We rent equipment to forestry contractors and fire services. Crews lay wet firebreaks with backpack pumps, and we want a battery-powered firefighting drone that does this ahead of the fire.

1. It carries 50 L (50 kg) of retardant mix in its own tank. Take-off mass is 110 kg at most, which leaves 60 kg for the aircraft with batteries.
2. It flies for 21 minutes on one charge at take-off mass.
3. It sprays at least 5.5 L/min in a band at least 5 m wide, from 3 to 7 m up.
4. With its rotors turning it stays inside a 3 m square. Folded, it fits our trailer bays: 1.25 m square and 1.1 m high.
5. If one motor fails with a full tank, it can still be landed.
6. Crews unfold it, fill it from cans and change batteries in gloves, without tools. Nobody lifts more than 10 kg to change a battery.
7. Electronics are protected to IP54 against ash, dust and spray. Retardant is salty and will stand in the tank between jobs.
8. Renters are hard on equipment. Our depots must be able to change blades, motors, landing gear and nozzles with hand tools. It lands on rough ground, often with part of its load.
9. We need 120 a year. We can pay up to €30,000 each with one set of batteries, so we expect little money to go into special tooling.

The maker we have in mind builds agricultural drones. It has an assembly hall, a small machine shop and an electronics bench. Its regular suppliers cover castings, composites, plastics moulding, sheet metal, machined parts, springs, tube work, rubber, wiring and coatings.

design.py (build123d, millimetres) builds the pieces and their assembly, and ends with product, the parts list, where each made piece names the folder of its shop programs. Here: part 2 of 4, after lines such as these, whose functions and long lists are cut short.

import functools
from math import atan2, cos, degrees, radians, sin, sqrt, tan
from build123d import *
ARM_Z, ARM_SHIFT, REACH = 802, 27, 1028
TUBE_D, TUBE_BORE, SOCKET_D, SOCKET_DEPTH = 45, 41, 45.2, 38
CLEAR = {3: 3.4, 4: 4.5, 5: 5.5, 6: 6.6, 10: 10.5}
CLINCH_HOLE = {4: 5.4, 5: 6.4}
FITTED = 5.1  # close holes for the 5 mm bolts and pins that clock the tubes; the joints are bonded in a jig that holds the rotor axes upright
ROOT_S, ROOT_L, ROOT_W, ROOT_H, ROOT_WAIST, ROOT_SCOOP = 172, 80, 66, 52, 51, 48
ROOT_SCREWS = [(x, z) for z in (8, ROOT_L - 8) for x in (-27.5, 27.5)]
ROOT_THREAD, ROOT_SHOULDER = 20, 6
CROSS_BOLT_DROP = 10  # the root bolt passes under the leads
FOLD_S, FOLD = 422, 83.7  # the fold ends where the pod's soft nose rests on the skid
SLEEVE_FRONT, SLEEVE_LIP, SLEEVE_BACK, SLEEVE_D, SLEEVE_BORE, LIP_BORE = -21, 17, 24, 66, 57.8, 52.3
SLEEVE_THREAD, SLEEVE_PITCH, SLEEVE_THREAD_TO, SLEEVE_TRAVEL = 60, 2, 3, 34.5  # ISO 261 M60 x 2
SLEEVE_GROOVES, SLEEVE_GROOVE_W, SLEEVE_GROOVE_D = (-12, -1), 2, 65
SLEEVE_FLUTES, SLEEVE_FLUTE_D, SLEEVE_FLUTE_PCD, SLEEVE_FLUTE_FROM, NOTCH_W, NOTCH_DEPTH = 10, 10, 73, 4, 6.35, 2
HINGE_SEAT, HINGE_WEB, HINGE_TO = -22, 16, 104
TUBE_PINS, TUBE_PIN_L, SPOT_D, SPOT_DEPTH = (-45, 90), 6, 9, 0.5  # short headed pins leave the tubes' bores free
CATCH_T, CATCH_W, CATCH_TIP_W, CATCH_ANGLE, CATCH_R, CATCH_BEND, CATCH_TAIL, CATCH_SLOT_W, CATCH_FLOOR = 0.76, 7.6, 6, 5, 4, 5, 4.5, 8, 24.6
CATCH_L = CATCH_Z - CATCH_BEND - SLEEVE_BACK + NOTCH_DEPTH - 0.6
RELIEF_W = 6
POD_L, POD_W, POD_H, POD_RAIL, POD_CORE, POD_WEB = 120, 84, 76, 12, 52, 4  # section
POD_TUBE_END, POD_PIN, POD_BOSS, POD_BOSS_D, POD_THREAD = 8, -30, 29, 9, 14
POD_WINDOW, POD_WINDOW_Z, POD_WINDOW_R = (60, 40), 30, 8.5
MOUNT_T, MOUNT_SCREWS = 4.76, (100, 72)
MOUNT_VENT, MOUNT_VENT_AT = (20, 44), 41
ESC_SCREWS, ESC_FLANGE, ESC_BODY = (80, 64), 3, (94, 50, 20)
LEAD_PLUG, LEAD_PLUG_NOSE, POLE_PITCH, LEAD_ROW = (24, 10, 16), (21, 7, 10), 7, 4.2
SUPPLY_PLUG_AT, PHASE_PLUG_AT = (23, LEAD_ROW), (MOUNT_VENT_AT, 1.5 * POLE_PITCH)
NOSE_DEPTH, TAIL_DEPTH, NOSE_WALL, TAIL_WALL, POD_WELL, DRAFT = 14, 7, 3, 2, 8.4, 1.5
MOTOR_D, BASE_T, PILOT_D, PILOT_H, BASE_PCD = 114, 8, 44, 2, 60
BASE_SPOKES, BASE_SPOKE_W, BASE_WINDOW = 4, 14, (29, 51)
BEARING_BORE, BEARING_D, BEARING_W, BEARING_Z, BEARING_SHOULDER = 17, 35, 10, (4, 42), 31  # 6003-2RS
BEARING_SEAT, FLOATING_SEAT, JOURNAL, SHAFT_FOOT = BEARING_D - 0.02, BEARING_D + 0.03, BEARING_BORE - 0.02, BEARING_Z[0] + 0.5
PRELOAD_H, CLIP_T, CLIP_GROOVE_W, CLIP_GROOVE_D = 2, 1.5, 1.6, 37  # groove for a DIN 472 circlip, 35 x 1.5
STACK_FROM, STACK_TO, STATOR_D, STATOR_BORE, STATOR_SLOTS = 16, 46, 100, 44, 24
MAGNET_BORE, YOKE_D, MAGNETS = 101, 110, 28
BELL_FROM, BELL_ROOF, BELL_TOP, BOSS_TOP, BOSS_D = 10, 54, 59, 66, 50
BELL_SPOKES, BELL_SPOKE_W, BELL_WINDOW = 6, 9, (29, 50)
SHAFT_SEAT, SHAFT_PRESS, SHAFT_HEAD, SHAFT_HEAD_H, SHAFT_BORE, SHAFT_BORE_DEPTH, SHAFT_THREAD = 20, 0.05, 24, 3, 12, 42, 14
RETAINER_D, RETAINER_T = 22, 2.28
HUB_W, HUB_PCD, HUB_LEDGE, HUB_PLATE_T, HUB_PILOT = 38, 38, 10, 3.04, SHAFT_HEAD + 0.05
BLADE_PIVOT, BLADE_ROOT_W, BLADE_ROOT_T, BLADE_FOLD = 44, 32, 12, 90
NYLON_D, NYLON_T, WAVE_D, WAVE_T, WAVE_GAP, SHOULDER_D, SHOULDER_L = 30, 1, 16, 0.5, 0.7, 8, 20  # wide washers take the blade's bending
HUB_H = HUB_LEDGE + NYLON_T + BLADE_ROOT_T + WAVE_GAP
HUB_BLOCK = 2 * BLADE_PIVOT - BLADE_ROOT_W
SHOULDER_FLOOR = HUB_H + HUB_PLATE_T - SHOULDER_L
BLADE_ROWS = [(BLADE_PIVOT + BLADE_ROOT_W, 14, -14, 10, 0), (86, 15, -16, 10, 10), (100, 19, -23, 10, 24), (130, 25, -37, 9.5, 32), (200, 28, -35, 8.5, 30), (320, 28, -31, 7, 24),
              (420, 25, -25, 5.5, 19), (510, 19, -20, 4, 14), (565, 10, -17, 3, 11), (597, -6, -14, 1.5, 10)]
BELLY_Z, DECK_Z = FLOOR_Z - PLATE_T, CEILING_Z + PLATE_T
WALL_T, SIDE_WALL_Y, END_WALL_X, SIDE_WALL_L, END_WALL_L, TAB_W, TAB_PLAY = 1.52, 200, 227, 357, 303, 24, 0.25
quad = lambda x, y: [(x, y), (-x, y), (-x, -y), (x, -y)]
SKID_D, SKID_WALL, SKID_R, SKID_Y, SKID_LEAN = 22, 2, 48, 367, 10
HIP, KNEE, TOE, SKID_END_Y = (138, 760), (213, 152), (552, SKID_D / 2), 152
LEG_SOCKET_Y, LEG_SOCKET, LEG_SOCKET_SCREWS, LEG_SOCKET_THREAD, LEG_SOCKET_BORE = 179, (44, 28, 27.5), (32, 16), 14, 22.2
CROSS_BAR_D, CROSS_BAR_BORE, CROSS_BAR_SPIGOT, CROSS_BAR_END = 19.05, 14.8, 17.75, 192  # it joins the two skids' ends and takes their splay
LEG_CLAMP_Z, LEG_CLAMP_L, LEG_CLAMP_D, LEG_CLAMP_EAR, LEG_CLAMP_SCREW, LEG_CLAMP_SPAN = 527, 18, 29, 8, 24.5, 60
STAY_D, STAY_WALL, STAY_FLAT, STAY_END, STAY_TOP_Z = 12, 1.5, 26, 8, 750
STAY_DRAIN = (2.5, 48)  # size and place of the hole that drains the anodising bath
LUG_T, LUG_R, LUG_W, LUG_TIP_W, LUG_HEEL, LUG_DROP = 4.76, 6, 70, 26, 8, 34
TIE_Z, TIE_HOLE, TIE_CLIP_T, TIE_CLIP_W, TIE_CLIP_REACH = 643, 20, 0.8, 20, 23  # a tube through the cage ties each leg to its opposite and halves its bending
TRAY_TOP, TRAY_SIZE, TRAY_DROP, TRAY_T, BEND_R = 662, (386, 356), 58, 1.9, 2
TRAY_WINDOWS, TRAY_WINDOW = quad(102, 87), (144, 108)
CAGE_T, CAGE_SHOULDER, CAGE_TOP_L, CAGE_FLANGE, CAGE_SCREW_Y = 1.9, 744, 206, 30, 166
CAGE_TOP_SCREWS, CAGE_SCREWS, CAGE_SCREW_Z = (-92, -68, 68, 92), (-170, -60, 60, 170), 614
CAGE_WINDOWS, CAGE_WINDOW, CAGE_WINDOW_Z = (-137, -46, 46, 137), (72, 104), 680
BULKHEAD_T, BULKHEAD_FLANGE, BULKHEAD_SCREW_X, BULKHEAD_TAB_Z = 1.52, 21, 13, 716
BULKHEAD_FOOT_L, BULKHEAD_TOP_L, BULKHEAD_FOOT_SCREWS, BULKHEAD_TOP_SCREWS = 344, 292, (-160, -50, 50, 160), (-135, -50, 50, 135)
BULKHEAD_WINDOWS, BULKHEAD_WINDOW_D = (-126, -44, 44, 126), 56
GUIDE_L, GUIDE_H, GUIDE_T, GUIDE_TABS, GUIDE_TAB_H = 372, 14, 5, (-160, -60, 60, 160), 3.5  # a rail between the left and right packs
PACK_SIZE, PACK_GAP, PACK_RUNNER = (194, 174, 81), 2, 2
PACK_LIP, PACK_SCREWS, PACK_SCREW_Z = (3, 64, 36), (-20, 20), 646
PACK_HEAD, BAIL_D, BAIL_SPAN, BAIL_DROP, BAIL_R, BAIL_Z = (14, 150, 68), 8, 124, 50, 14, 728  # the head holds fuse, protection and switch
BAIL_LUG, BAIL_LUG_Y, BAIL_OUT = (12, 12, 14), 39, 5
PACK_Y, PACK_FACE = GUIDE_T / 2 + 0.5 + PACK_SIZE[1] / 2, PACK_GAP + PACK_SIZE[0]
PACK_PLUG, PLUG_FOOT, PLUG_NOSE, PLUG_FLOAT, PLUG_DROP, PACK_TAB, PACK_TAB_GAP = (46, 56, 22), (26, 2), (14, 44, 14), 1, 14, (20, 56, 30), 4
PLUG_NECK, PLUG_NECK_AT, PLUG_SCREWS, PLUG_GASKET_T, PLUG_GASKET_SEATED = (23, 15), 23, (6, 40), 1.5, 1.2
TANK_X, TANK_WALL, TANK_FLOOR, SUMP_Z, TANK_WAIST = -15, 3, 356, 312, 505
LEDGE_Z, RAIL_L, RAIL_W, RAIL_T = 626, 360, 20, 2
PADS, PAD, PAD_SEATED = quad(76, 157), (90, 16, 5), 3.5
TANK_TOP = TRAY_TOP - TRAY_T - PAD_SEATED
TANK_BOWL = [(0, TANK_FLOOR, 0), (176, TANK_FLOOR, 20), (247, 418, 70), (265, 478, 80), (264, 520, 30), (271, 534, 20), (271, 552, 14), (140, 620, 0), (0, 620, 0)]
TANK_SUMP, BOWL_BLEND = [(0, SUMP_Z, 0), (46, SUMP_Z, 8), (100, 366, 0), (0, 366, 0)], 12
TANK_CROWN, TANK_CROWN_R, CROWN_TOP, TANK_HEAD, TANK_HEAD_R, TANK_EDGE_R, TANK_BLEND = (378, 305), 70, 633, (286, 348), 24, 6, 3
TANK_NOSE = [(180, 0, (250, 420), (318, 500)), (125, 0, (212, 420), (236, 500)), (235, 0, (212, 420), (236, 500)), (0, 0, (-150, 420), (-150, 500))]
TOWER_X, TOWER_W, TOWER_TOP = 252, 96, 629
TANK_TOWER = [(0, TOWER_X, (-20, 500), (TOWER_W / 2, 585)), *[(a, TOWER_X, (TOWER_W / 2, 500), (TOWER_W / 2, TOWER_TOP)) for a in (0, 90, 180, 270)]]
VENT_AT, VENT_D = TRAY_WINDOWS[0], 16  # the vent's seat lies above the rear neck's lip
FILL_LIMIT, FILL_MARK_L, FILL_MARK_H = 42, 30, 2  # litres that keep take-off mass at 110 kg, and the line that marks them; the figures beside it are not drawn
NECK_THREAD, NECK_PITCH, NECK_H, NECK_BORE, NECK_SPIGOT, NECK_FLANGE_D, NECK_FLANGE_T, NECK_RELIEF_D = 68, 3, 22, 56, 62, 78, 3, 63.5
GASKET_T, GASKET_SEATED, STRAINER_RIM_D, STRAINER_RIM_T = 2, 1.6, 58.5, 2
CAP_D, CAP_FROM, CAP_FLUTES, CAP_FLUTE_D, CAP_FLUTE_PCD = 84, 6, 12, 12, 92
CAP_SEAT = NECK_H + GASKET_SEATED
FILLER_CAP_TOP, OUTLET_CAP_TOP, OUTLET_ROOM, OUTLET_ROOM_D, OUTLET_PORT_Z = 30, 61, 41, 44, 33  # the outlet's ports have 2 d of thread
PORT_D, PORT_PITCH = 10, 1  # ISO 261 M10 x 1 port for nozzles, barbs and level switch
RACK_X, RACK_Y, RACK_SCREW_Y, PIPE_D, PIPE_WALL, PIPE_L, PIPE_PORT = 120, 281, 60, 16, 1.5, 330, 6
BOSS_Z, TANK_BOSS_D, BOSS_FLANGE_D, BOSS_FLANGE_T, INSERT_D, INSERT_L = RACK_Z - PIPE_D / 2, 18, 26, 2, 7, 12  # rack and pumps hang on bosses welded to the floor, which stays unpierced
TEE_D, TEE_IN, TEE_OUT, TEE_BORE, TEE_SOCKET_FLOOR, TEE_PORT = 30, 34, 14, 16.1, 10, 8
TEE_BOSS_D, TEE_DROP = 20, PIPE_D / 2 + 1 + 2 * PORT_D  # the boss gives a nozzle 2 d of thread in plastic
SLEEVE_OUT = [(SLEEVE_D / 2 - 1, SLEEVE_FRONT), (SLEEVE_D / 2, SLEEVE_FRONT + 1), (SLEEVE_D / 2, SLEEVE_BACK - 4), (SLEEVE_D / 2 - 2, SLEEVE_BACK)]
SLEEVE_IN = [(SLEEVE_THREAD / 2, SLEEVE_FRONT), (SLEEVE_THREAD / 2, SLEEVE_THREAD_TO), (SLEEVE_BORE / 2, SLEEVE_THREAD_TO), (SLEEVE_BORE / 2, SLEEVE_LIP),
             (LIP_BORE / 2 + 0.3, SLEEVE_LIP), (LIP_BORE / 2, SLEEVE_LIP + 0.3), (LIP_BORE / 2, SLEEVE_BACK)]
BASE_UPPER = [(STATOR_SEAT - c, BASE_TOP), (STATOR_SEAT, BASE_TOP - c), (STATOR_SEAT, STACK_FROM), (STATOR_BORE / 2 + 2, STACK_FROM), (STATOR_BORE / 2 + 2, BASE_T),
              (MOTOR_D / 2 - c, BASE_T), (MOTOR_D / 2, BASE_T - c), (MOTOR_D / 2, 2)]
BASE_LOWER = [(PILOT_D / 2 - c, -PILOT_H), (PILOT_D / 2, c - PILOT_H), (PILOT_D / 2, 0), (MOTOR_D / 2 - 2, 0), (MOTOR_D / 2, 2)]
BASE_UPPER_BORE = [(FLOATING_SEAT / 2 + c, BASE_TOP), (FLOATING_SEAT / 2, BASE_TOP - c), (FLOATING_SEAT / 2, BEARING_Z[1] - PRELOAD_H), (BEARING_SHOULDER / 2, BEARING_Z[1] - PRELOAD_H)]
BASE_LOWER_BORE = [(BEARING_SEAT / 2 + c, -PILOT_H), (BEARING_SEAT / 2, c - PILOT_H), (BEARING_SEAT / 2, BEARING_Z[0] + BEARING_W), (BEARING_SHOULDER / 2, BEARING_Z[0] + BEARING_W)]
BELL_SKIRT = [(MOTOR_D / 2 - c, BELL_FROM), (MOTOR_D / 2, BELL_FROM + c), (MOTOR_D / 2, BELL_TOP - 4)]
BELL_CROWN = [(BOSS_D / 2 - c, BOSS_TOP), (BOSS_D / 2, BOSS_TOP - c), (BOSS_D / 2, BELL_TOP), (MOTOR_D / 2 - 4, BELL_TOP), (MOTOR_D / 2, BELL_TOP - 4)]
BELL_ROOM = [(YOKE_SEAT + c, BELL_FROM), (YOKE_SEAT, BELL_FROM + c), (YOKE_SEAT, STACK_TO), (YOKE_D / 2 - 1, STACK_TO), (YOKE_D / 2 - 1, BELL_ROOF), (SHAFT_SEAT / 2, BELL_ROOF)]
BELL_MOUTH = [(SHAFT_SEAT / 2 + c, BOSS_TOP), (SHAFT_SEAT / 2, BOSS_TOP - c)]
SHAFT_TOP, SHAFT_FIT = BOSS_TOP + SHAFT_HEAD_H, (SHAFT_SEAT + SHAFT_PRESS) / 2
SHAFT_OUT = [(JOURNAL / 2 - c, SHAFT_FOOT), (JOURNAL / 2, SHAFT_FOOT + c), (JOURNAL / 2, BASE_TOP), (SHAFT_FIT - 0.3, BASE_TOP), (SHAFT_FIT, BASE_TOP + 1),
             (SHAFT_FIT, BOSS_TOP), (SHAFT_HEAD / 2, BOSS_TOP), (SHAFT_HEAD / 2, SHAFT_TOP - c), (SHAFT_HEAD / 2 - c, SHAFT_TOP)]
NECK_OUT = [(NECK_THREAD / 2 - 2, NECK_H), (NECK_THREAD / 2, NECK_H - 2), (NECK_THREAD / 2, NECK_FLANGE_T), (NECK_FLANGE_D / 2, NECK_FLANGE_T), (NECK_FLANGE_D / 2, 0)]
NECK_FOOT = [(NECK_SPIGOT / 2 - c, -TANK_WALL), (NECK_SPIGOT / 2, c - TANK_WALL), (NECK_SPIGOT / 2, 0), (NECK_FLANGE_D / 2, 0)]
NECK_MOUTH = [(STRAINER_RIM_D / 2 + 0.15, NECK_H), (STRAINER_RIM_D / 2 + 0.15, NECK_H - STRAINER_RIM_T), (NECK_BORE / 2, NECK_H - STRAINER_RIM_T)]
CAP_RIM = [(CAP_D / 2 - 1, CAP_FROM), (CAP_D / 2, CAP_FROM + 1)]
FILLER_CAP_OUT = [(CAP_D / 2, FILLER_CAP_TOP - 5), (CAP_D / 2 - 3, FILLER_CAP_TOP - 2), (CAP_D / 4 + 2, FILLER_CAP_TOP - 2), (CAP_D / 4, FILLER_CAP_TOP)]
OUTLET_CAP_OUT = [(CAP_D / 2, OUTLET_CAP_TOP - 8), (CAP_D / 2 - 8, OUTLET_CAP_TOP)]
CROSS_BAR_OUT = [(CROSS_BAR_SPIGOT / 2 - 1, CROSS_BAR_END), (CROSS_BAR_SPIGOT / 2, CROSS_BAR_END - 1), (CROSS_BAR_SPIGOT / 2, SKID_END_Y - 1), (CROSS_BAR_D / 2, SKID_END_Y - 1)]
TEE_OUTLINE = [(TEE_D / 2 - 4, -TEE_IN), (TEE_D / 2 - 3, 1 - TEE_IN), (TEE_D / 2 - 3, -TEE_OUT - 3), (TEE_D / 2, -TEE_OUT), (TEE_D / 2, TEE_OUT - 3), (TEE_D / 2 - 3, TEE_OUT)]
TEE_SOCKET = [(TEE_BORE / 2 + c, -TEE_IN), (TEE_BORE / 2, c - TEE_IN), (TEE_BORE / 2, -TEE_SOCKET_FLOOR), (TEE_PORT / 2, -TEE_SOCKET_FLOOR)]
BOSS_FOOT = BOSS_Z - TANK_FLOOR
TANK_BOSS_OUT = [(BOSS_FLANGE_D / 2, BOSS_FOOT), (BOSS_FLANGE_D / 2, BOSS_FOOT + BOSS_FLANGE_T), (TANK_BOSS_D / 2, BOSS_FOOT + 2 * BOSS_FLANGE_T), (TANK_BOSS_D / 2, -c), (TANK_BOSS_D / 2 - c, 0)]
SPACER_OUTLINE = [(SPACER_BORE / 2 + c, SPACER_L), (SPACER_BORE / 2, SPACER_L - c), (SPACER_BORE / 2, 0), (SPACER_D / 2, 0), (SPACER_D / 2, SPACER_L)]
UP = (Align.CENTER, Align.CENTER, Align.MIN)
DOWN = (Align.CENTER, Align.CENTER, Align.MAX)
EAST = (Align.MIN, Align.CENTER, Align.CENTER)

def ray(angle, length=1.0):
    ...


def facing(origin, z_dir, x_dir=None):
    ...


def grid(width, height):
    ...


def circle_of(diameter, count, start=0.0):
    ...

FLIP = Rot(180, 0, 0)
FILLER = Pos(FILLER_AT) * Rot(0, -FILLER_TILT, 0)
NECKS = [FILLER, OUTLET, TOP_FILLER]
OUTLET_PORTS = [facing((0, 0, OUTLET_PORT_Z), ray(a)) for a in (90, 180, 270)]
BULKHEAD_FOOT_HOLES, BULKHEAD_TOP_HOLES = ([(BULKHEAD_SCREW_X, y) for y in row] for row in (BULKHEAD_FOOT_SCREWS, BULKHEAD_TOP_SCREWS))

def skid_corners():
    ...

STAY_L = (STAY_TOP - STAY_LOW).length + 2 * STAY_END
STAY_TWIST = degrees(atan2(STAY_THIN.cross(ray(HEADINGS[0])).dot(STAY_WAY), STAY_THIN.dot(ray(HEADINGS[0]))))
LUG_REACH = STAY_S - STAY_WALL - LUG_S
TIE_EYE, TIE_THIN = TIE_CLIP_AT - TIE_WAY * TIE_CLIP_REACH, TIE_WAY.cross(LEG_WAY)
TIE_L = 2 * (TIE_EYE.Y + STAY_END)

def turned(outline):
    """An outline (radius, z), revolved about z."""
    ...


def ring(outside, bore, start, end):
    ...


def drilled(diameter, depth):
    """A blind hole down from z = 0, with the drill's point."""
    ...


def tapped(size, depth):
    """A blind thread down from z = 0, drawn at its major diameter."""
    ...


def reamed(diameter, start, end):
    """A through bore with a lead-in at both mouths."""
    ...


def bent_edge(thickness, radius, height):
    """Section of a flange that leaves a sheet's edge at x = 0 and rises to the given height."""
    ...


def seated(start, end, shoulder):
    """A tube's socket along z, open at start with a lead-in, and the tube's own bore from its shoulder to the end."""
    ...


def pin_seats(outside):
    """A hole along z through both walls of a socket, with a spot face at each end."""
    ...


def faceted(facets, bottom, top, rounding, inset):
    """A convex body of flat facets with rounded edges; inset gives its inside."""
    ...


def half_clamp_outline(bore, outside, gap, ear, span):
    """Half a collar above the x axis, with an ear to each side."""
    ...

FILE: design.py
def make_lock_sleeve():
    """Fluted for the hand, and notched at the back for the catch."""
    with BuildPart() as sleeve:
        add(turned([*SLEEVE_OUT, *SLEEVE_IN[::-1]]))
        for z in SLEEVE_GROOVES:
            add(ring(SLEEVE_D + 2, SLEEVE_GROOVE_D, z, z + SLEEVE_GROOVE_W), mode=Mode.SUBTRACT)
        with BuildSketch(Plane.XY.offset(SLEEVE_BACK)):
            with Locations(*circle_of(SLEEVE_FLUTE_PCD, SLEEVE_FLUTES)):
                Circle(SLEEVE_FLUTE_D / 2)
        extrude(amount=SLEEVE_FLUTE_FROM - SLEEVE_BACK, mode=Mode.SUBTRACT)
        with BuildSketch(Plane.XY.offset(SLEEVE_BACK)):
            with PolarLocations(SLEEVE_THREAD / 2, SLEEVE_FLUTES, 90):
                Rectangle(2 * NOTCH_W, NOTCH_W)
        extrude(amount=-NOTCH_DEPTH, mode=Mode.SUBTRACT)
    return sleeve.part


def catch_leaf():
    """The free part of the catch, from its bend along x; it narrows to the tip that enters the notch."""
    side = [(0, CATCH_W / 2), (CATCH_L - 8, CATCH_W / 2), (CATCH_L - 4, CATCH_TIP_W / 2), (CATCH_L, CATCH_TIP_W / 2)]
    with BuildSketch() as leaf:
        Polygon(*[(x, -y) for x, y in side], *side[::-1], align=None)
        fillet(leaf.vertices().group_by(Axis.X)[-1], 0.5)
    return leaf.sketch


def catch_foot():
    with BuildSketch() as foot:
        with Locations((-CATCH_TAIL, 0)):
            Rectangle(CATCH_TAIL + CATCH_BEND, CATCH_W, align=(Align.MIN, Align.CENTER))
        fillet(foot.vertices().group_by(Axis.X)[0], 3)
        Circle(CLEAR[3] / 2, mode=Mode.SUBTRACT)
    return foot.sketch


def make_catch():
    """About its screw; the tip points along x."""
    centre = Pos(CATCH_BEND, 0, CATCH_T + CATCH_R)
    with BuildPart() as catch:
        extrude(catch_foot(), CATCH_T)
        revolve(catch.faces().sort_by(Axis.X)[-1], Axis(centre.position, (0, -1, 0)), CATCH_ANGLE)
        with BuildSketch(centre * Rot(0, -CATCH_ANGLE, 0) * Pos(0, 0, -CATCH_T - CATCH_R)):
            add(catch_leaf())
        extrude(amount=CATCH_T)
    return catch.part


def carbon_tube(start, end, holes):
    with BuildPart() as tube:
        add(ring(TUBE_D, TUBE_BORE, start, end))
        with Locations(*holes):
            Cylinder(FITTED / 2, 2 * TUBE_D, mode=Mode.SUBTRACT)
    return tube.part


def make_inner_tube():
    holes = [facing((0, -CROSS_BOLT_DROP, ROOT_S + ROOT_L / 2), (1, 0, 0)), facing((0, 0, FOLD_S + TUBE_PINS[0]), (0, 1, 0))]
    return carbon_tube(ROOT_S + ROOT_SHOULDER, FOLD_S + HINGE_SEAT, holes)


def make_outer_tube():
    holes = [facing((0, 0, REACH + POD_PIN), (1, 0, 0)), facing((0, 0, FOLD_S + TUBE_PINS[1]), (0, 1, 0))]
    return carbon_tube(FOLD_S + HINGE_TO - SOCKET_DEPTH, REACH + POD_TUBE_END, holes)


# ================================================================ Pods

def pod_section():
    """The extrusion: a core round the tube, two screw bosses, and four webs out to the rails."""
    rail = Vector(POD_W - POD_RAIL, POD_H - POD_RAIL) / 2
    with BuildSketch() as section:
        Circle(POD_CORE / 2)
        Rectangle(POD_BOSS_D - 2, 2 * POD_BOSS)
        with Locations((0, POD_BOSS), (0, -POD_BOSS)):
            Circle(POD_BOSS_D / 2)
        for side in (1, -1):
            Rectangle(2 * rail.length, POD_WEB, rotation=side * rail.get_angle(Vector(1, 0)))
        with Locations(*quad(rail.X, rail.Y)):
            RectangleRounded(POD_RAIL, POD_RAIL, 1)
    return section.sketch


def pod_window():
    """The leads leave the tube through this window."""
    with BuildSketch(Plane.XZ) as window:
        with Locations((0, POD_WINDOW_Z)):
            RectangleRounded(*POD_WINDOW, POD_WINDOW_R)
    return window.sketch


def make_pod_bracket():
    with BuildPart() as bracket:
        extrude(pod_section(), POD_L / 2, both=True)
        add(seated(-POD_L / 2, POD_L / 2, POD_TUBE_END), mode=Mode.SUBTRACT)
        extrude(pod_window(), POD_H, both=True, mode=Mode.SUBTRACT)
        with Locations(*[facing((x, side * POD_H / 2, z), (0, side, 0)) for z, x in grid(*MOUNT_SCREWS) for side in (1, -1)]):
            add(tapped(5, POD_RAIL + 2), mode=Mode.SUBTRACT)
        with Locations(*[facing((side * POD_W / 2, y, z), (side, 0, 0)) for z, y in grid(*ESC_SCREWS) for side in (1, -1)]):
            add(tapped(4, POD_RAIL + 2), mode=Mode.SUBTRACT)
        with Locations(*[facing((0, y, side * POD_L / 2), (0, 0, side)) for y in (POD_BOSS, -POD_BOSS) for side in (1, -1)]):
            add(tapped(4, POD_THREAD), mode=Mode.SUBTRACT)
        with Locations(facing((0, 0, POD_PIN), (1, 0, 0))):
            add(pin_seats(POD_CORE), mode=Mode.SUBTRACT)
    return bracket.part


def make_motor_plate():
    with BuildPart() as plate:
        with BuildSketch():
            RectangleRounded(POD_L, POD_W, 2)
            Circle(PILOT_D / 2 + 0.15, mode=Mode.SUBTRACT)
            with Locations(*grid(*MOUNT_SCREWS), *circle_of(BASE_PCD, 4, 45)):
                Circle(CLEAR[5] / 2, mode=Mode.SUBTRACT)
            with Locations((MOUNT_VENT_AT, 0), (-MOUNT_VENT_AT, 0)):
                RectangleRounded(*MOUNT_VENT, 6, mode=Mode.SUBTRACT)
        extrude(amount=MOUNT_T)
    return plate.part


def pod_cover_body(depth, inset):
    """A rim that falls away to a flat crown."""
    width, height = POD_W - 2 * inset, POD_H + 2 * MOUNT_T - 2 * inset
    with BuildPart() as body:
        for z, less, r in ((0, 0, 6), (1.5, 0, 6), (depth / 2 - inset / 2, 1, 7), (depth - inset, depth * 0.9 - inset, 12)):
            with BuildSketch(Plane.XY.offset(z)):
                RectangleRounded(width - less, height - less, r - inset)
        loft(ruled=True)
    return body.part


def pod_cover_hollow(depth, wall):
    """The room under a cover, round its two screw wells."""
    with BuildPart() as hollow:
        add(pod_cover_body(depth, wall))
        fillet(hollow.faces().sort_by(Axis.Z)[-1].edges(), 0.6)
        with Locations((0, POD_BOSS), (0, -POD_BOSS)):
            Cone(POD_WELL / 2 + 0.8 * wall, POD_WELL / 2 + 0.8 * wall + depth * tan(radians(DRAFT)), depth, align=UP, mode=Mode.SUBTRACT)
    return hollow.part


def pod_cover(depth, wall):
    with BuildPart() as cover:
        add(pod_cover_body(depth, 0))
        add(pod_cover_hollow(depth, wall), mode=Mode.SUBTRACT)
        with Locations((0, POD_BOSS, wall), (0, -POD_BOSS, wall)):
            Hole(CLEAR[4] / 2)
            Cone(POD_WELL / 2, POD_WELL / 2 + depth * tan(radians(DRAFT)), depth, align=UP, mode=Mode.SUBTRACT)
    return cover.part


def make_nose_cover():
    """It is the bumper on which the folded arm rests."""
    return pod_cover(NOSE_DEPTH, NOSE_WALL)


def make_tail_cover():
    with BuildPart() as cover:
        add(pod_cover(TAIL_DEPTH, TAIL_WALL))
        Hole(TUBE_D / 2 + 0.3)
    return cover.part


def vent_window(radii, spokes, width, corner):
    """One of the vents between a motor's spokes, about the x axis."""
    with BuildSketch() as window:
        Circle(radii[1])
        Circle(radii[0], mode=Mode.SUBTRACT)
        tip = Vector(width / 2 / sin(radians(180 / spokes)), 0)
        Polygon(tip, tip + ray(-180 / spokes, MOTOR_D), tip + ray(180 / spokes, MOTOR_D), align=None, mode=Mode.INTERSECT)
        fillet(window.vertices().filter_by(lambda v: abs(v.Y) > 1), corner)
    return window.sketch


def base_window():
    return vent_window(BASE_WINDOW, BASE_SPOKES, BASE_SPOKE_W, 6)


def bell_window():
    return vent_window(BELL_WINDOW, BELL_SPOKES, BELL_SPOKE_W, 4.5)


def make_motor_base():
    with BuildPart() as base:
        add(turned([*BASE_UPPER, *BASE_LOWER[-2::-1], *BASE_LOWER_BORE, *BASE_UPPER_BORE[::-1]]))
        add(ring(CLIP_GROOVE_D, 0, BEARING_Z[0] - CLIP_GROOVE_W, BEARING_Z[0]), mode=Mode.SUBTRACT)
        with BuildSketch():
            with PolarLocations(0, BASE_SPOKES):
                add(base_window())
        extrude(amount=BASE_T, mode=Mode.SUBTRACT)
        with Locations(*circle_of(BASE_PCD, 4, 45)):
            Hole(5 / 2)
    return base.part


def make_bearing_spacer():
    return turned(SPACER_OUTLINE)


def make_bell():
    with BuildPart() as bell:
        add(turned([*BELL_SKIRT, *BELL_CROWN[-2::-1], *BELL_MOUTH, *BELL_ROOM[::-1]]))
        with BuildSketch(Plane.XY.offset(BELL_ROOF)):
            with PolarLocations(0, BELL_SPOKES):
                add(bell_window())
        extrude(amount=BOSS_TOP - BELL_ROOF, mode=Mode.SUBTRACT)
        with Locations(*circle_of(HUB_PCD, 4, 45)):
            Hole(5 / 2)
    return bell.part


def make_motor_shaft():
    with BuildPart() as shaft:
        add(turned([(0, SHAFT_FOOT), *SHAFT_OUT, (0, SHAFT_TOP)]))
        with Locations((0, 0, SHAFT_TOP)):
            add(drilled(SHAFT_BORE, SHAFT_BORE_DEPTH), mode=Mode.SUBTRACT)
        with Locations(Pos(0, 0, SHAFT_FOOT) * FLIP):
            add(tapped(6, SHAFT_THREAD), mode=Mode.SUBTRACT)
    return shaft.part


def make_shaft_retainer():
    with BuildPart() as retainer:
        Cylinder(RETAINER_D / 2, RETAINER_T, align=UP)
        Hole(CLEAR[6] / 2)
    return retainer.part


def hub_outline():
    with BuildSketch() as outline:
        SlotCenterToCenter(2 * BLADE_PIVOT, HUB_W)
    return outline.sketch


def make_rotor_hub():
    """The blades lie on its ledges and fold until their flanks meet its centre block."""
    with BuildPart() as hub:
        extrude(hub_outline(), HUB_LEDGE)
        Box(HUB_BLOCK, HUB_W, HUB_H, align=UP)
        add(reamed(HUB_PILOT, 0, HUB_H), mode=Mode.SUBTRACT)
        with Locations(*circle_of(HUB_PCD, 4, 45)):
            Hole(CLEAR[5] / 2)
        with Locations(*circle_of(2 * BLADE_PIVOT, 2)):
            Hole(6 / 2)
            add(ring(SHOULDER_D, 0, SHOULDER_FLOOR, HUB_LEDGE), mode=Mode.SUBTRACT)
    return hub.part


def make_hub_plate():
    with BuildPart() as plate:
        extrude(hub_outline(), HUB_PLATE_T)
        Hole(SHAFT_SEAT / 2)
        for places, d in ((circle_of(HUB_PCD, 4, 45), CLEAR[5]), (circle_of(2 * BLADE_PIVOT, 2), SHOULDER_D + 0.1)):
            with Locations(*places):
                Hole(d / 2)
    return plate.part


def blade_section(radius, lead, trail, thickness, twist):
    """An aerofoil, thick toward its leading edge, twisted about a line near the blade's axis."""
    points = []
    for angle in range(0, 360, 30):
        y = (lead + trail) / 2 + (lead - trail) / 2 * cos(radians(angle))
        rise = (y - 0.2 * lead) * tan(radians(twist)) + thickness / 2 * sin(radians(angle)) * (1 + 0.35 * cos(radians(angle)))
        points.append(Vector(radius - BLADE_PIVOT, y, rise))
    return Face(Wire([Edge.make_spline(side, parameters=list(range(7))) for side in (points[:7], points[6:] + points[:1])]))


@functools.cache
def make_anticlockwise_blade():
    """A carbon blade about its bolt; it turns anticlockwise, seen from above."""
    with BuildPart() as blade:
        half, heel = BLADE_ROOT_W / 2, BLADE_ROOT_W / 2 - 1
        with BuildSketch():
            with BuildLine():
                ThreePointArc((0, heel), (-heel, 0), (0, -heel))
                Polyline((0, -heel), (6, -half), (BLADE_ROOT_W, -half), (BLADE_ROOT_W, half), (6, half), (0, heel))
            make_face()
            Circle(SHOULDER_D / 2 + 0.05, mode=Mode.SUBTRACT)
        extrude(amount=BLADE_ROOT_T / 2, both=True)
        loft([blade_section(*row) for row in BLADE_ROWS])
    return blade.part


def make_clockwise_blade():
    return mirror(make_anticlockwise_blade(), Plane.XZ)


def make_stator():
    """Laminations with slotted teeth, and the end turns of the winding."""
    with BuildPart() as stator:
        with BuildSketch(Plane.XY.offset(STACK_FROM)):
            Circle(STATOR_D / 2)
            with PolarLocations(STATOR_D / 2, STATOR_SLOTS):
                Rectangle(5, 2.5, mode=Mode.SUBTRACT)
            Circle(STATOR_BORE / 2, mode=Mode.SUBTRACT)
        extrude(amount=STACK_TO - STACK_FROM)
        inner, outer = STATOR_D / 2 - 18, STATOR_D / 2 - 3
        for z, turn in ((STACK_FROM, -6), (STACK_TO, 6)):
            add(turned([(inner, z), (outer + 0.3, z), (outer, z + turn), (inner + 1, z + turn)]))
    return stator.part


def make_magnet_ring():
    with BuildPart() as rotor:
        with BuildSketch(Plane.XY.offset(STACK_FROM)):
            Circle(YOKE_D / 2)
            Circle(MAGNET_BORE / 2, mode=Mode.SUBTRACT)
            with PolarLocations(MAGNET_BORE / 2, MAGNETS):
                Rectangle(5, 2, mode=Mode.SUBTRACT)
        extrude(amount=STACK_TO - STACK_FROM)
    return rotor.part


def plug_nose(key, grip=0):
    """A lead plug's nose below z = 0. One corner is cut off as a key, at the end that key names."""
    length, width, depth = LEAD_PLUG_NOSE
    with BuildPart() as nose:
        Box(length + grip, width, depth, align=DOWN)
        chamfer(nose.edges().filter_by(Axis.Z).sort_by_distance((key * length, width, 0))[0], 2.5)
    return nose.part


# The two sockets, in the controller's own coordinates
SUPPLY_SOCKET, PHASE_SOCKET = (Pos(x, -y, 0) * Rot(0, 0, turn) * FLIP for (x, y), turn in ((SUPPLY_PLUG_AT, 0), (PHASE_PLUG_AT, 90)))


def make_speed_controller():
    length, width, height = ESC_BODY
    with BuildPart() as case:
        with BuildSketch():
            RectangleRounded(POD_L, POD_H, 3)
            with Locations(*grid(*ESC_SCREWS)):
                Circle(CLEAR[4] / 2, mode=Mode.SUBTRACT)
        extrude(amount=ESC_FLANGE)
        with BuildSketch(Plane.XY.offset(ESC_FLANGE)):
            RectangleRounded(length, width, 5)
        extrude(amount=height)
        with Locations((0, 0, ESC_FLANGE + height)), GridLocations(11, 0, 7, 1):
            Box(5, width, 6, align=DOWN, mode=Mode.SUBTRACT)
        for socket, key in ((SUPPLY_SOCKET, 1), (PHASE_SOCKET, -1)):
            with Locations(socket):
                add(plug_nose(key), mode=Mode.SUBTRACT)
    return case.part


# ================================================================ Landing gear

def make_skid():
    with BuildPart() as skid:
        with BuildLine() as centre_line:
            FilletPolyline(*skid_corners(), radius=SKID_R)
        with BuildSketch(Plane(skid_corners()[0], z_dir=(0, 1, 0))):
            Circle(SKID_D / 2)
            Circle(SKID_D / 2 - SKID_WALL, mode=Mode.SUBTRACT)
        sweep(path=centre_line.wire())
        with Locations(*[facing((side * HIP[0], LEG_SOCKET_Y, HIP[1]), (1, 0, 0)) for side in (1, -1)]):
            Cylinder(CLEAR[5] / 2, 2 * SKID_D, mode=Mode.SUBTRACT)
    return skid.part


def make_cross_bar():
    with BuildPart() as bar:
        add(turned([(CROSS_BAR_BORE / 2, 0), (CROSS_BAR_BORE / 2, CROSS_BAR_END), *CROSS_BAR_OUT, (CROSS_BAR_D / 2, 0)]))
        with Locations(facing((0, 0, LEG_SOCKET_Y), (1, 0, 0))):
            Cylinder(CLEAR[5] / 2, 2 * CROSS_BAR_D, mode=Mode.SUBTRACT)
        mirror(about=Plane.XY)
    return bar.part


def leg_socket_outline():
    width, _, height = LEG_SOCKET
    with BuildSketch() as outline:
        with Locations((0, BELLY_Z - HIP[1] - height / 2)):
            RectangleRounded(width, height, 3)
    return outline.sketch


def make_leg_socket():
    """z runs along the tube; the face at +y bears on the lower plate."""
    width, length, _ = LEG_SOCKET
    with BuildPart() as socket:
        extrude(leg_socket_outline(), length / 2, both=True)
        add(reamed(LEG_SOCKET_BORE, -length / 2, length / 2), mode=Mode.SUBTRACT)
        with Locations(*[facing((x, BELLY_Z - HIP[1], z), (0, 1, 0)) for x, z in grid(*LEG_SOCKET_SCREWS)]):
            add(tapped(4, LEG_SOCKET_THREAD), mode=Mode.SUBTRACT)
        for side, d in ((1, CLEAR[5]), (-1, 5)):
            with Locations(facing((0, 0, 0), (side, 0, 0))):
                Cylinder(d / 2, width, align=UP, mode=Mode.SUBTRACT)
    return socket.part


def leg_clamp_outline():
    return half_clamp_outline(SKID_D, LEG_CLAMP_D, 2 * STAY_WALL, LEG_CLAMP_EAR, LEG_CLAMP_SPAN)


def make_leg_clamp():
    """One of two like halves; one ear is drilled, the other tapped, and one pair of ears takes the stay."""
    with BuildPart() as half:
        extrude(leg_clamp_outline(), LEG_CLAMP_L / 2, both=True)
        for side, d in ((1, CLEAR[5]), (-1, 5)):
            with Locations(facing((side * LEG_CLAMP_SCREW, 0, 0), (0, 1, 0))):
                Cylinder(d / 2, LEG_CLAMP_D, mode=Mode.SUBTRACT)
    return half.part


def stay_end():
    """A tube's end, pressed shut: thin along x, round again further up z."""
    width, taper = 1.571 * (STAY_D - STAY_WALL) + STAY_WALL, 1.2 * STAY_D
    with BuildPart() as end:
        with BuildSketch():
            SlotOverall(width, 2 * STAY_WALL, rotation=90)
        extrude(amount=STAY_FLAT)
        for less, mode in ((0, Mode.ADD), (2 * STAY_WALL - 0.02, Mode.SUBTRACT)):
            with BuildSketch(Plane.XY.offset(STAY_FLAT)):
                SlotOverall(width - less, 2 * STAY_WALL - less, rotation=90)
            with BuildSketch(Plane.XY.offset(STAY_FLAT + taper)):
                SlotOverall(STAY_D - less, STAY_D - less - 0.02, rotation=90)
            loft(mode=mode)
        with Locations(facing((0, 0, STAY_END), (1, 0, 0))):
            Cylinder(CLEAR[5] / 2, STAY_D, mode=Mode.SUBTRACT)
    return end.part


def stay(length, twist):
    round_from = STAY_FLAT + 1.2 * STAY_D - 0.2
    with BuildPart() as tube:
        add(ring(STAY_D + 0.04, STAY_D - 2 * STAY_WALL - 0.04, round_from, length - round_from))
        with Locations(Pos(), Pos(0, 0, length) * Rot(0, 0, twist) * FLIP):
            add(stay_end())
        with Locations(facing((0, 0, STAY_DRAIN[1]), (1, 0, 0))):
            Cylinder(STAY_DRAIN[0] / 2, 2 * STAY_D, mode=Mode.SUBTRACT)
    return tube.part


def make_stay():
    return stay(STAY_L, STAY_TWIST)


def make_mirrored_stay():
    return stay(STAY_L, -STAY_TWIST)


def make_leg_tie():
    return stay(TIE_L, 0)


def lug_foot():
    """The flat part of the stay's lug, up to its bend."""
    bend = LUG_REACH - LUG_T - LUG_R
    side = [(-LUG_HEEL, LUG_W / 2), (LUG_HEEL, LUG_W / 2), (bend - 6, LUG_TIP_W / 2), (bend, LUG_TIP_W / 2)]
    with BuildSketch() as foot:
        Polygon(*[(x, -y) for x, y in side], *side[::-1], align=None)
        fillet(foot.vertices().filter_by(lambda v: v.X < bend - 1), 4)
        with Locations(*[(0, x) for x, _ in ROOT_SCREWS[:2]]):
            Circle(CLEAR[5] / 2, mode=Mode.SUBTRACT)
    return foot.sketch

def make_stay_lug():
    with BuildPart() as lug:
        extrude(lug_foot(), LUG_T)
        with BuildSketch(Plane.XZ.shift_origin((LUG_REACH - LUG_T - LUG_R, 0, 0))):
            add(bent_edge(LUG_T, LUG_R, LUG_DROP))
        extrude(amount=LUG_TIP_W / 2, both=True)
        with Locations(facing((LUG_REACH, 0, BELLY_Z - STAY_TOP_Z), (1, 0, 0))):
            Cylinder(CLEAR[5] / 2, 3 * LUG_T, mode=Mode.SUBTRACT)
    return lug.part


# ================================================================ Battery cage

TRAY_FLAT = [size - 2 * (TRAY_T + BEND_R) for size in TRAY_SIZE]
# Each flange of the tray: heading, distance of its bend from the middle, length, and holes (along it, height, diameter)
END_HOLES = [(side * PACK_Y + y, PACK_SCREW_Z, CLINCH_HOLE[5]) for side in (1, -1) for y in PACK_SCREWS]
SIDE_HOLES = [*[(x, CAGE_SCREW_Z, CLEAR[5]) for x in CAGE_SCREWS], *[(side * TIE_EYE.X, TIE_Z, TIE_HOLE) for side in (1, -1)]]
TRAY_FLANGES = [*[(a, TRAY_FLAT[0] / 2, TRAY_FLAT[1], END_HOLES) for a in (0, 180)], *[(a, TRAY_FLAT[1] / 2, TRAY_FLAT[0], SIDE_HOLES) for a in (90, 270)]]
CAGE_BEND = BELLY_Z - CAGE_T - BEND_R
BAIL = Pos(PACK_FACE + PACK_HEAD[0] + BAIL_OUT, 0, BAIL_Z - TRAY_TOP)
BULKHEAD_BENDS = (TRAY_TOP + BULKHEAD_T + BEND_R, BELLY_Z - BULKHEAD_T - BEND_R)
# Each flange of the bulkhead: height of its bend, the way it leaves the web, length, screws, their holes, and the gap for the pack guide
BULKHEAD_FLANGES = [(BULKHEAD_BENDS[0], -1, BULKHEAD_FOOT_L, BULKHEAD_FOOT_SCREWS, CLEAR[4], GUIDE_T + TAB_PLAY),
                    (BULKHEAD_BENDS[1], 1, BULKHEAD_TOP_L, BULKHEAD_TOP_SCREWS, CLINCH_HOLE[4], 0)]


def tray_floor():
    with BuildSketch() as floor:
        Rectangle(*TRAY_FLAT)
        with Locations(*TRAY_WINDOWS):
            RectangleRounded(*TRAY_WINDOW, 12, mode=Mode.SUBTRACT)
        with Locations(*BULKHEAD_FOOT_HOLES):
            Circle(CLINCH_HOLE[4] / 2, mode=Mode.SUBTRACT)
        with Locations(*[(x, 0) for x in GUIDE_TABS]):
            Rectangle(TAB_W + TAB_PLAY, GUIDE_T + TAB_PLAY, mode=Mode.SUBTRACT)
    return floor.sketch


def make_battery_tray():
    """Built with its flanges up; it is fitted upside down, over the tank's crown."""
    with BuildPart() as tray:
        extrude(tray_floor(), TRAY_T)
        for heading, distance, length, holes in TRAY_FLANGES:
            edge = Rot(0, 0, heading) * Pos(distance, 0, 0)
            with BuildSketch(edge * Plane.XZ.location):
                add(bent_edge(TRAY_T, BEND_R, TRAY_DROP))
            extrude(amount=length / 2, both=True)
            for y, z, d in holes:
                with Locations(edge * facing((0, y, TRAY_TOP - z), (1, 0, 0))):
                    Cylinder(d / 2, 10, mode=Mode.SUBTRACT)
    return tray.part


def cage_web():
    """The upright part of a cage panel, up to its bend; y is the height above the floor."""
    side = [(TRAY_SIZE[0] / 2, TRAY_TOP - TRAY_DROP), (TRAY_SIZE[0] / 2, CAGE_SHOULDER), (CAGE_TOP_L / 2, CAGE_SHOULDER), (CAGE_TOP_L / 2, CAGE_BEND)]
    with BuildSketch() as web:
        Polygon(*side, *[(-x, y) for x, y in side[::-1]], align=None)
        fillet(web.vertices().filter_by(lambda v: v.Y < CAGE_BEND - 1), 8)
        with Locations(*[(x, CAGE_WINDOW_Z) for x in CAGE_WINDOWS]):
            RectangleRounded(*CAGE_WINDOW, 8, mode=Mode.SUBTRACT)
        with Locations(*[(x, CAGE_SCREW_Z) for x in CAGE_SCREWS]):
            Circle(CLEAR[5] / 2, mode=Mode.SUBTRACT)
        with Locations((0, BULKHEAD_TAB_Z)):
            Rectangle(CAGE_T, TAB_W + TAB_PLAY, mode=Mode.SUBTRACT)
    return web.sketch


def make_cage_panel():
    with BuildPart() as panel:
        extrude(cage_web(), CAGE_T)
        with BuildSketch(Plane.YZ.shift_origin((0, CAGE_BEND, 0))):
            add(bent_edge(CAGE_T, BEND_R, CAGE_FLANGE))
        extrude(amount=CAGE_TOP_L / 2, both=True)
        with Locations(*[facing((x, BELLY_Z, TRAY_SIZE[1] / 2 + CAGE_T - CAGE_SCREW_Y), (0, 1, 0)) for x in CAGE_TOP_SCREWS]):
            Cylinder(CLINCH_HOLE[5] / 2, 10, mode=Mode.SUBTRACT)
    return panel.part


def bulkhead_web():
    """Between its two bends; y is the height above the floor."""
    low, high = BULKHEAD_BENDS
    with BuildSketch() as web:
        with Locations((0, (low + high) / 2)):
            Rectangle(TRAY_SIZE[1] - 2 * TAB_PLAY, high - low)
        with Locations((0, BULKHEAD_TAB_Z)):
            Rectangle(TRAY_SIZE[1] + 2 * CAGE_T, TAB_W)
        with Locations(*[(x, (low + high) / 2) for x in BULKHEAD_WINDOWS]):
            Circle(BULKHEAD_WINDOW_D / 2, mode=Mode.SUBTRACT)
        with Locations((0, TRAY_TOP)):
            Rectangle(GUIDE_T + TAB_PLAY, 2 * GUIDE_H, mode=Mode.SUBTRACT)
    return web.sketch


def make_bulkhead():
    with BuildPart() as bulkhead:
        extrude(bulkhead_web(), BULKHEAD_T)
        for height, side, length, screws, d, gap in BULKHEAD_FLANGES:
            edge = Pos(0, height, 0) * Rot(0, 0, 90 * side)
            with BuildSketch(edge * Plane.XZ.location):
                add(bent_edge(BULKHEAD_T, BEND_R, BULKHEAD_FLANGE))
            extrude(amount=length / 2, both=True)
            with Locations(*[edge * facing((BEND_R, y, BULKHEAD_SCREW_X + BULKHEAD_T / 2), (1, 0, 0)) for y in screws]):
                Cylinder(d / 2, 3 * BULKHEAD_T, mode=Mode.SUBTRACT)
            if gap:
                with Locations(edge):
                    Box(BULKHEAD_FLANGE, gap, 2 * BULKHEAD_FLANGE + 2, align=EAST, mode=Mode.SUBTRACT)
    return bulkhead.part


def make_pack_guide():
    """It stands on its tabs in the tray, and the bulkhead holds it down; y is up."""
    with BuildPart() as guide:
        with BuildSketch() as outline:
            Rectangle(GUIDE_L, GUIDE_H, align=(Align.CENTER, Align.MIN))
            fillet(outline.vertices().group_by(Axis.Y)[-1], GUIDE_H - 4)
            with Locations(*[(x, 0) for x in GUIDE_TABS]):
                Rectangle(TAB_W, 2 * GUIDE_TAB_H)
        extrude(amount=GUIDE_T)
    return guide.part


def make_tank_rail():
    """An angle along z: the leg along y carries the tank, the leg along x hangs on the cage's screws."""
    with BuildPart() as rail:
        with BuildSketch():
            Rectangle(RAIL_W, RAIL_T, align=Align.MIN)
            Rectangle(RAIL_T, RAIL_W, align=Align.MIN)
        extrude(amount=RAIL_L / 2, both=True)
        with Locations(*[facing((LEDGE_Z - CAGE_SCREW_Z, 0, z), (0, 1, 0)) for z in CAGE_SCREWS]):
            Cylinder(CLINCH_HOLE[5] / 2, 3 * RAIL_T, mode=Mode.SUBTRACT)
    return rail.part


def make_tank_pad():
    with BuildPart() as pad:
        with BuildSketch():
            RectangleRounded(*PAD[:2], 3)
        extrude(amount=PAD[2])
    return pad.part


def make_plug_gasket():
    with BuildPart() as gasket:
        with BuildSketch():
            with Locations((-PACK_PLUG[0] / 2, 0)):
                RectangleRounded(PACK_PLUG[0], PLUG_FOOT[0], 2)
            with Locations((-PLUG_NECK_AT, 0)):
                SlotOverall(*PLUG_NECK, mode=Mode.SUBTRACT)
            with Locations(*[(-x, 0) for x in PLUG_SCREWS]):
                Circle(CLEAR[4] / 2, mode=Mode.SUBTRACT)
        extrude(amount=PLUG_GASKET_T)
    return gasket.part


def make_battery_pack():
    """A 12-cell pack on two runners, with a tapered nose, a head with lugs for its bail, a lip that is screwed to the tray, and a raised tab whose socket faces inward."""
    length, width, height = PACK_SIZE
    with BuildPart() as pack:
        with Locations((PACK_GAP + length / 2, 0, PACK_RUNNER)):
            Box(length, width, height, align=UP)
        chamfer(pack.edges().filter_by(Axis.Z).group_by(Axis.X)[0], 8)
        chamfer(pack.edges().filter_by(Axis.X), 3)
        with Locations((PACK_GAP, 0, PACK_RUNNER)):
            Box(BULKHEAD_FLANGE + 1, width, 7, align=EAST, mode=Mode.SUBTRACT)
        with Locations(*[(PACK_GAP + length / 2 + 10, side * (width / 2 - 14), 0) for side in (1, -1)]):
            Box(length - 40, 12, PACK_RUNNER, align=UP)
        with Locations((PACK_FACE, 0, PACK_RUNNER + 8)):
            Box(*PACK_LIP, align=(Align.MAX, Align.CENTER, Align.MAX))
        with Locations(*[facing((PACK_FACE, y, PACK_SCREW_Z - TRAY_TOP), (1, 0, 0)) for y in PACK_SCREWS]):
            Cylinder(CLEAR[5] / 2, 2 * PACK_LIP[0], mode=Mode.SUBTRACT)
        with Locations((PACK_FACE, 0, PACK_RUNNER + height)):
            Box(*PACK_HEAD, align=(Align.MIN, Align.CENTER, Align.MAX))
        with Locations(*[BAIL * Pos(-BAIL_OUT, side * BAIL_LUG_Y, 0) for side in (1, -1)]):
            Box(*BAIL_LUG, align=EAST)
        with Locations(BAIL):
            Cylinder(BAIL_D / 2 + 0.2, BAIL_SPAN, rotation=(90, 0, 0), mode=Mode.SUBTRACT)
        with Locations((PACK_FACE, 0, BELLY_Z - TRAY_TOP - PACK_TAB_GAP)):
            Box(*PACK_TAB, align=(Align.MIN, Align.CENTER, Align.MAX))
        with Locations((PACK_FACE, 0, BELLY_Z - TRAY_TOP - PLUG_DROP)):
            Box(*[size + 2 * PLUG_FLOAT for size in PLUG_NOSE], align=EAST, mode=Mode.SUBTRACT)
    return pack.part


def make_pack_bail():
    """It hangs flat against the head, and is turned out to draw and carry the pack."""
    ends = BAIL_LUG_Y - BAIL_LUG[1] / 2
    side = [(ends, 0), (BAIL_SPAN / 2, 0), (BAIL_SPAN / 2, -BAIL_DROP)]
    with BuildPart() as bail:
        with BuildLine(Plane.YZ) as path:
            FilletPolyline(*side, *[(-y, z) for y, z in side[::-1]], radius=BAIL_R)
        with BuildSketch(Plane.XZ.offset(-ends)):
            Circle(BAIL_D / 2)
        sweep(path=path.line)
    return bail.part


# ================================================================ Tank and spray rack

def rounded_bowl(rows, inset):
    """Rows (radius, height, rounding), moved in by inset and revolved."""
    corners = [Vector(r, z) for r, z, _ in rows]
    normals = [Vector(a.Y - b.Y, b.X - a.X).normalized() for a, b in zip(corners, corners[1:])]
    moved = [p + (m + n) * (inset / (1 + m.dot(n))) for p, m, n in zip(corners, normals[:1] + normals, normals + normals[-1:])]
    with BuildPart() as bowl:
        with BuildSketch(Plane.XZ) as outline:
            Polygon(*moved, align=None)
            for corner, (_, _, rounding) in zip(moved, rows):
                if rounding:
                    fillet(outline.vertices().sort_by_distance(corner)[0], rounding - inset)
        revolve(axis=Axis.Z)
    return bowl.part


def rounded_block(size, corner, bottom, top, inset):
    with BuildPart() as block:
        with BuildSketch(Plane.XY.offset(bottom + inset)):
            RectangleRounded(size[0] - 2 * inset, size[1] - 2 * inset, corner - inset)
        extrude(amount=top - bottom - 2 * inset)
        fillet(block.faces().filter_by(Plane.XY).edges(), TANK_EDGE_R - inset)
    return block.part


@functools.cache
def tank_body(inset):
    with BuildPart() as body:
        with Locations((TANK_X, 0, 0)):
            add(rounded_bowl(TANK_BOWL, inset))
        add(faceted(TANK_NOSE, 440, 580, 16, inset))
        fillet(body.edges(Select.NEW).sort_by(Axis.X).sort_by(Axis.Y), BOWL_BLEND + inset)
        split(bisect_by=Plane(FILLER).offset(-inset), keep=Keep.BOTTOM)
        fillet(body.faces().filter_by(Plane(FILLER)).edges(), 8 - inset)
        add(rounded_bowl(TANK_SUMP, inset))
        fillet(body.faces().filter_by(Plane.XY).sort_by(Axis.Z)[1].inner_wires()[0].edges(), BOWL_BLEND + inset)
        crown, head = rounded_block(TANK_CROWN, TANK_CROWN_R, TANK_WAIST + 30, CROWN_TOP, inset), rounded_block(TANK_HEAD, TANK_HEAD_R, LEDGE_Z, TANK_TOP, inset)
        for bulge in (crown, head, faceted(TANK_TOWER, TANK_WAIST, TOWER_TOP, 8, inset)):
            add(bulge)
            fillet(body.edges(Select.NEW).sort_by(Axis.X).sort_by(Axis.Y), TANK_BLEND + inset)
    return body.part


def fill_height(litres):
    """The height up to which the tank holds so much, found by halving."""
    low, high = TANK_WAIST, TOWER_TOP
    for _ in range(7):
        middle = (low + high) / 2
        with BuildPart() as fill:
            add(tank_body(TANK_WALL))
            split(bisect_by=Plane.XY.offset(middle), keep=Keep.BOTTOM)
        low, high = (middle, high) if fill.part.volume < litres * 1e6 else (low, middle)
    return low


def make_tank():
    """The fill line stands 1 mm proud on both sides of the rear neck's tower."""
    mark_z = fill_height(FILL_LIMIT)
    with BuildPart() as tank:
        add(tank_body(0))
        with Locations((TOWER_X, 0, mark_z)):
            Box(FILL_MARK_L, TOWER_W + 2, FILL_MARK_H)
        add(tank_body(TANK_WALL), mode=Mode.SUBTRACT)
        with Locations(*NECKS):
            Cylinder(NECK_SPIGOT / 2, 4 * TANK_WALL, mode=Mode.SUBTRACT)
        with Locations((*VENT_AT, TANK_TOP)):
            Cylinder(VENT_D / 2, 4 * TANK_WALL, mode=Mode.SUBTRACT)
    return tank.part


def make_tank_boss():
    """Its flange is spin-welded to the tank's floor; its bore takes a heat-set insert."""
    with BuildPart() as boss:
        add(turned([(0, BOSS_FOOT), *TANK_BOSS_OUT, (0, 0)]))
        add(drilled(INSERT_D, INSERT_L + 1), mode=Mode.SUBTRACT)
    return boss.part


def make_tank_neck():
    """Hot-plate welded into the tank, for both fillers and for the outlet."""
    with BuildPart() as neck:
        add(turned([*NECK_OUT, *NECK_FOOT[-2::-1], (NECK_BORE / 2, -TANK_WALL), *NECK_MOUTH[::-1]]))
        add(ring(NECK_FLANGE_D, NECK_RELIEF_D, NECK_FLANGE_T, NECK_FLANGE_T + RELIEF_W), mode=Mode.SUBTRACT)
    return neck.part


def tank_cap(outline, top):
    """A fluted cap; the thread's relief holds the gasket."""
    with BuildPart() as cap:
        add(turned([(0, CAP_FROM), *CAP_RIM, *outline, (0, top)]))
        add(ring(NECK_THREAD, 0, CAP_FROM, CAP_SEAT), mode=Mode.SUBTRACT)
        add(ring(NECK_THREAD + 1, 0, CAP_SEAT - RELIEF_W, CAP_SEAT), mode=Mode.SUBTRACT)
        with Locations(*circle_of(CAP_FLUTE_PCD, CAP_FLUTES, 180 / CAP_FLUTES)):
            Hole(CAP_FLUTE_D / 2)
    return cap.part


def make_filler_cap():
    return tank_cap(FILLER_CAP_OUT, FILLER_CAP_TOP)


def make_outlet_cap():
    """Its ports take the level switch, the two pumps' barbs and the drain cock."""
    with BuildPart() as cap:
        add(tank_cap(OUTLET_CAP_OUT, OUTLET_CAP_TOP))
        add(ring(OUTLET_ROOM_D, 0, CAP_SEAT, OUTLET_ROOM), mode=Mode.SUBTRACT)
        Hole(PORT_D / 2)
        with Locations(*OUTLET_PORTS):
            Cylinder(PORT_D / 2, CAP_D, align=UP, mode=Mode.SUBTRACT)
    return cap.part


def make_cap_gasket():
    with BuildPart() as gasket:
        Cylinder(NECK_THREAD / 2, GASKET_T, align=DOWN)
        Hole(NECK_BORE / 2)
    return gasket.part


def make_cross_tube():
    with BuildPart() as tube:
        add(ring(PIPE_D, PIPE_D - 2 * PIPE_WALL, TEE_SOCKET_FLOOR - RACK_Y, RACK_Y - TEE_SOCKET_FLOOR))
    return tube.part


def make_spray_pipe():
    """Fed at its middle from +x; it opens downward into each tee."""
    with BuildPart() as pipe:
        add(ring(PIPE_D, PIPE_D - 2 * PIPE_WALL, -PIPE_L / 2, PIPE_L / 2))
        with Locations(facing((0, 0, 0), (1, 0, 0)), *[facing((0, 0, z), (0, -1, 0)) for z in (-RACK_X, 0, RACK_X)]):
            Cylinder(PIPE_PORT / 2, PIPE_D, align=UP, mode=Mode.SUBTRACT)
    return pipe.part


def make_spray_tee():
    """The pipe runs through along x, the socket opens toward -z and the nozzle port toward -y."""
    with BuildPart() as tee:
        add(turned([*TEE_OUTLINE, (0, TEE_OUT), (0, 0), (TEE_PORT / 2, 0), *TEE_SOCKET[::-1]]))
        with Locations(facing((0, -TEE_SOCKET_FLOOR, 0), (0, -1, 0))):
            Cylinder(TEE_BOSS_D / 2, TEE_DROP - TEE_SOCKET_FLOOR, align=UP)
        with Locations(facing((0, 0, 0), (1, 0, 0))):
            Cylinder(TEE_BORE / 2, 2 * TEE_D, mode=Mode.SUBTRACT)
        with Locations(facing((0, 0, 0), (0, -1, 0))):
            Cylinder(PORT_D / 2, TEE_D, align=UP, mode=Mode.SUBTRACT)
    return tee.part


# ================================================================ Bought pieces

# Piece: standard, thread, length. Through bolts have lock nuts; other threads in metal get medium threadlocker, which no join below names
SCREWS = {"Root screw": ("ISO7380", 5, 16), "Lug screw": ("ISO7380", 5, 20), "Post screw": ("ISO7380", 4, 12), "Deck screw": ("ISO7380", 4, 12), "Cover screw": ("ISO7380", 4, 12),
          "Deck root screw": ("ISO7380", 5, 16), "Cover post screw": ("ISO7380", 4, 12), "Cage top screw": ("ISO7380", 5, 8), "Cage screw": ("ISO7380", 5, 10),
          "Bulkhead screw": ("ISO7380", 4, 6), "Rack screw": ("ISO7380", 6, 12), "Pump screw": ("ISO7380", 6, 12), "Socket screw": ("ISO7380", 4, 12), "Leg screw": ("ISO4762", 5, 40),
          "Clamp screw": ("ISO4762", 5, 20), "Stay bolt": ("ISO7380", 5, 16), "Tie bolt": ("ISO7380", 5, 16), "Root bolt": ("ISO4762", 5, 60), "Collar screw": ("ISO4762", 4, 16),
          "Catch screw": ("ISO4762", 3, 5), "Mount screw": ("ISO4762", 5, 16), "Motor screw": ("ISO4762", 5, 12), "Shaft screw": ("ISO7380", 6, 12),
          "Controller screw": ("ISO4762", 4, 12), "Pod cover screw": ("ISO7380", 4, 10), "Hub screw": ("ISO7380", 5, 35), "Terminal screw": ("ISO7380", 6, 10), "Plug screw": ("ISO7380", 4, 10),
          "Bus post screw": ("ISO7380", 4, 10), "Bus foot screw": ("ISO7380", 4, 12), "Board screw": ("ISO7380", 3, 6), "Radar screw": ("ISO7380", 4, 8), "Camera screw": ("ISO7380", 3, 8)}
HEADS = {("ISO4762", 3): (5.5, 3, 2.5), ("ISO4762", 4): (7, 4, 3), ("ISO4762", 5): (8.5, 5, 4),  # across, high, key
         ("ISO7380", 3): (5.7, 1.65, 2), ("ISO7380", 4): (7.6, 2.2, 2.5), ("ISO7380", 5): (9.5, 2.75, 3), ("ISO7380", 6): (10.5, 3.3, 4)}
CLINCH_BODY = {4: 7.9, 5: 8.7}
SEAT_THREAD, STUD_L, PLUG_GRIP = 10, 8, 0.06
PORT_THREAD = CAP_PORT_THREAD = 2 * PORT_D  # all ports are in plastic; fittings are sealed with PTFE tape, which is not drawn
JUNCTION_BOX = (20, 70, 30)


def keyed(outline, top, key, depth):
    with BuildPart() as body:
        add(turned(outline))
        with BuildSketch(Plane.XY.offset(top)):
            RegularPolygon(key / 2, 6, major_radius=False)
        extrude(amount=-depth, mode=Mode.SUBTRACT)
    return body.part


@functools.cache
def make_screw(standard, d, length):
    across, high, key = HEADS[standard, d]
    r = across / 2
    head = [(r, 0.9 * high), (0.9 * r, high)] if standard == "ISO4762" else [(r, 0.15 * high), (0.9 * r, 0.4 * high), (0.62 * key, high)]
    return keyed([(0, -length), (0.38 * d, -length), (d / 2, 0.12 * d - length), (d / 2, 0), (r, 0), *head, (0, high)], high, key, 0.55 * high)


def make_blade_bolt():
    """ISO 7379 shoulder screw, 8 x 20, M6."""
    return keyed([(0, -SHOULDER_L - 11), (2.4, -SHOULDER_L - 11), (3, -SHOULDER_L - 10.4), (3, -SHOULDER_L), (SHOULDER_D / 2 - 0.02, -SHOULDER_L), (SHOULDER_D / 2 - 0.02, 0),
                  (6.5, 0), (6.5, 5), (6, 5.5), (0, 5.5)], 5.5, 4, 3.3)


def make_thumb_screw():
    return turned([(0, -10), (2, -10), (2.5, -9.5), (2.5, 0), (5, 0), (5, 7.5), (10, 7.5), (10, 11), (9.5, 11.5), (0, 11.5)])


def hexagon(across, bore, start, end):
    with BuildPart() as body:
        with BuildSketch(Plane.XY.offset(start)):
            RegularPolygon(across / 2, 6, major_radius=False)
            if bore:
                Circle(bore / 2, mode=Mode.SUBTRACT)
        extrude(amount=end - start)
    return body.part


def joined(*shapes):
    with BuildPart() as body:
        for shape in shapes:
            add(shape)
    return body.part


@functools.cache
def make_lock_nut():
    return joined(hexagon(8, 5, 0, 4.7), turned([(2.5, 4.7), (3.75, 4.7), (3.2, 6.2), (2.5, 6.2)]))


@functools.cache
def make_clinch_nut(size):
    return joined(ring(CLINCH_HOLE[size], size, -0.9, 0), ring(CLINCH_BODY[size], size, 0, 2))


def make_dowel(d, length):
    r, lead_in = d / 2, d / 10
    return turned([(0, 0), (r - lead_in, 0), (r, lead_in), (r, length - lead_in), (r - lead_in, length), (0, length)])


def make_tube_pin():
    return turned([(0, -TUBE_PIN_L), (2, -TUBE_PIN_L), (2.5, 0.5 - TUBE_PIN_L), (2.5, 0), (4, 0), (4, 1), (3.5, 1.5), (0, 1.5)])


def bearing_ring(face, land, play):
    """One ring of a 6003. The balls are drawn as a ridge on the inner ring, which runs in the outer ring's groove."""
    low, high, crest = 3.5 - play / 4, BEARING_W - 3.5 + play / 4, 12.2 + play
    return turned([(face / 2, 0), (land / 2, 0), (land / 2, low), (crest, low), (crest, high), (land / 2, high), (land / 2, BEARING_W), (face / 2, BEARING_W)])
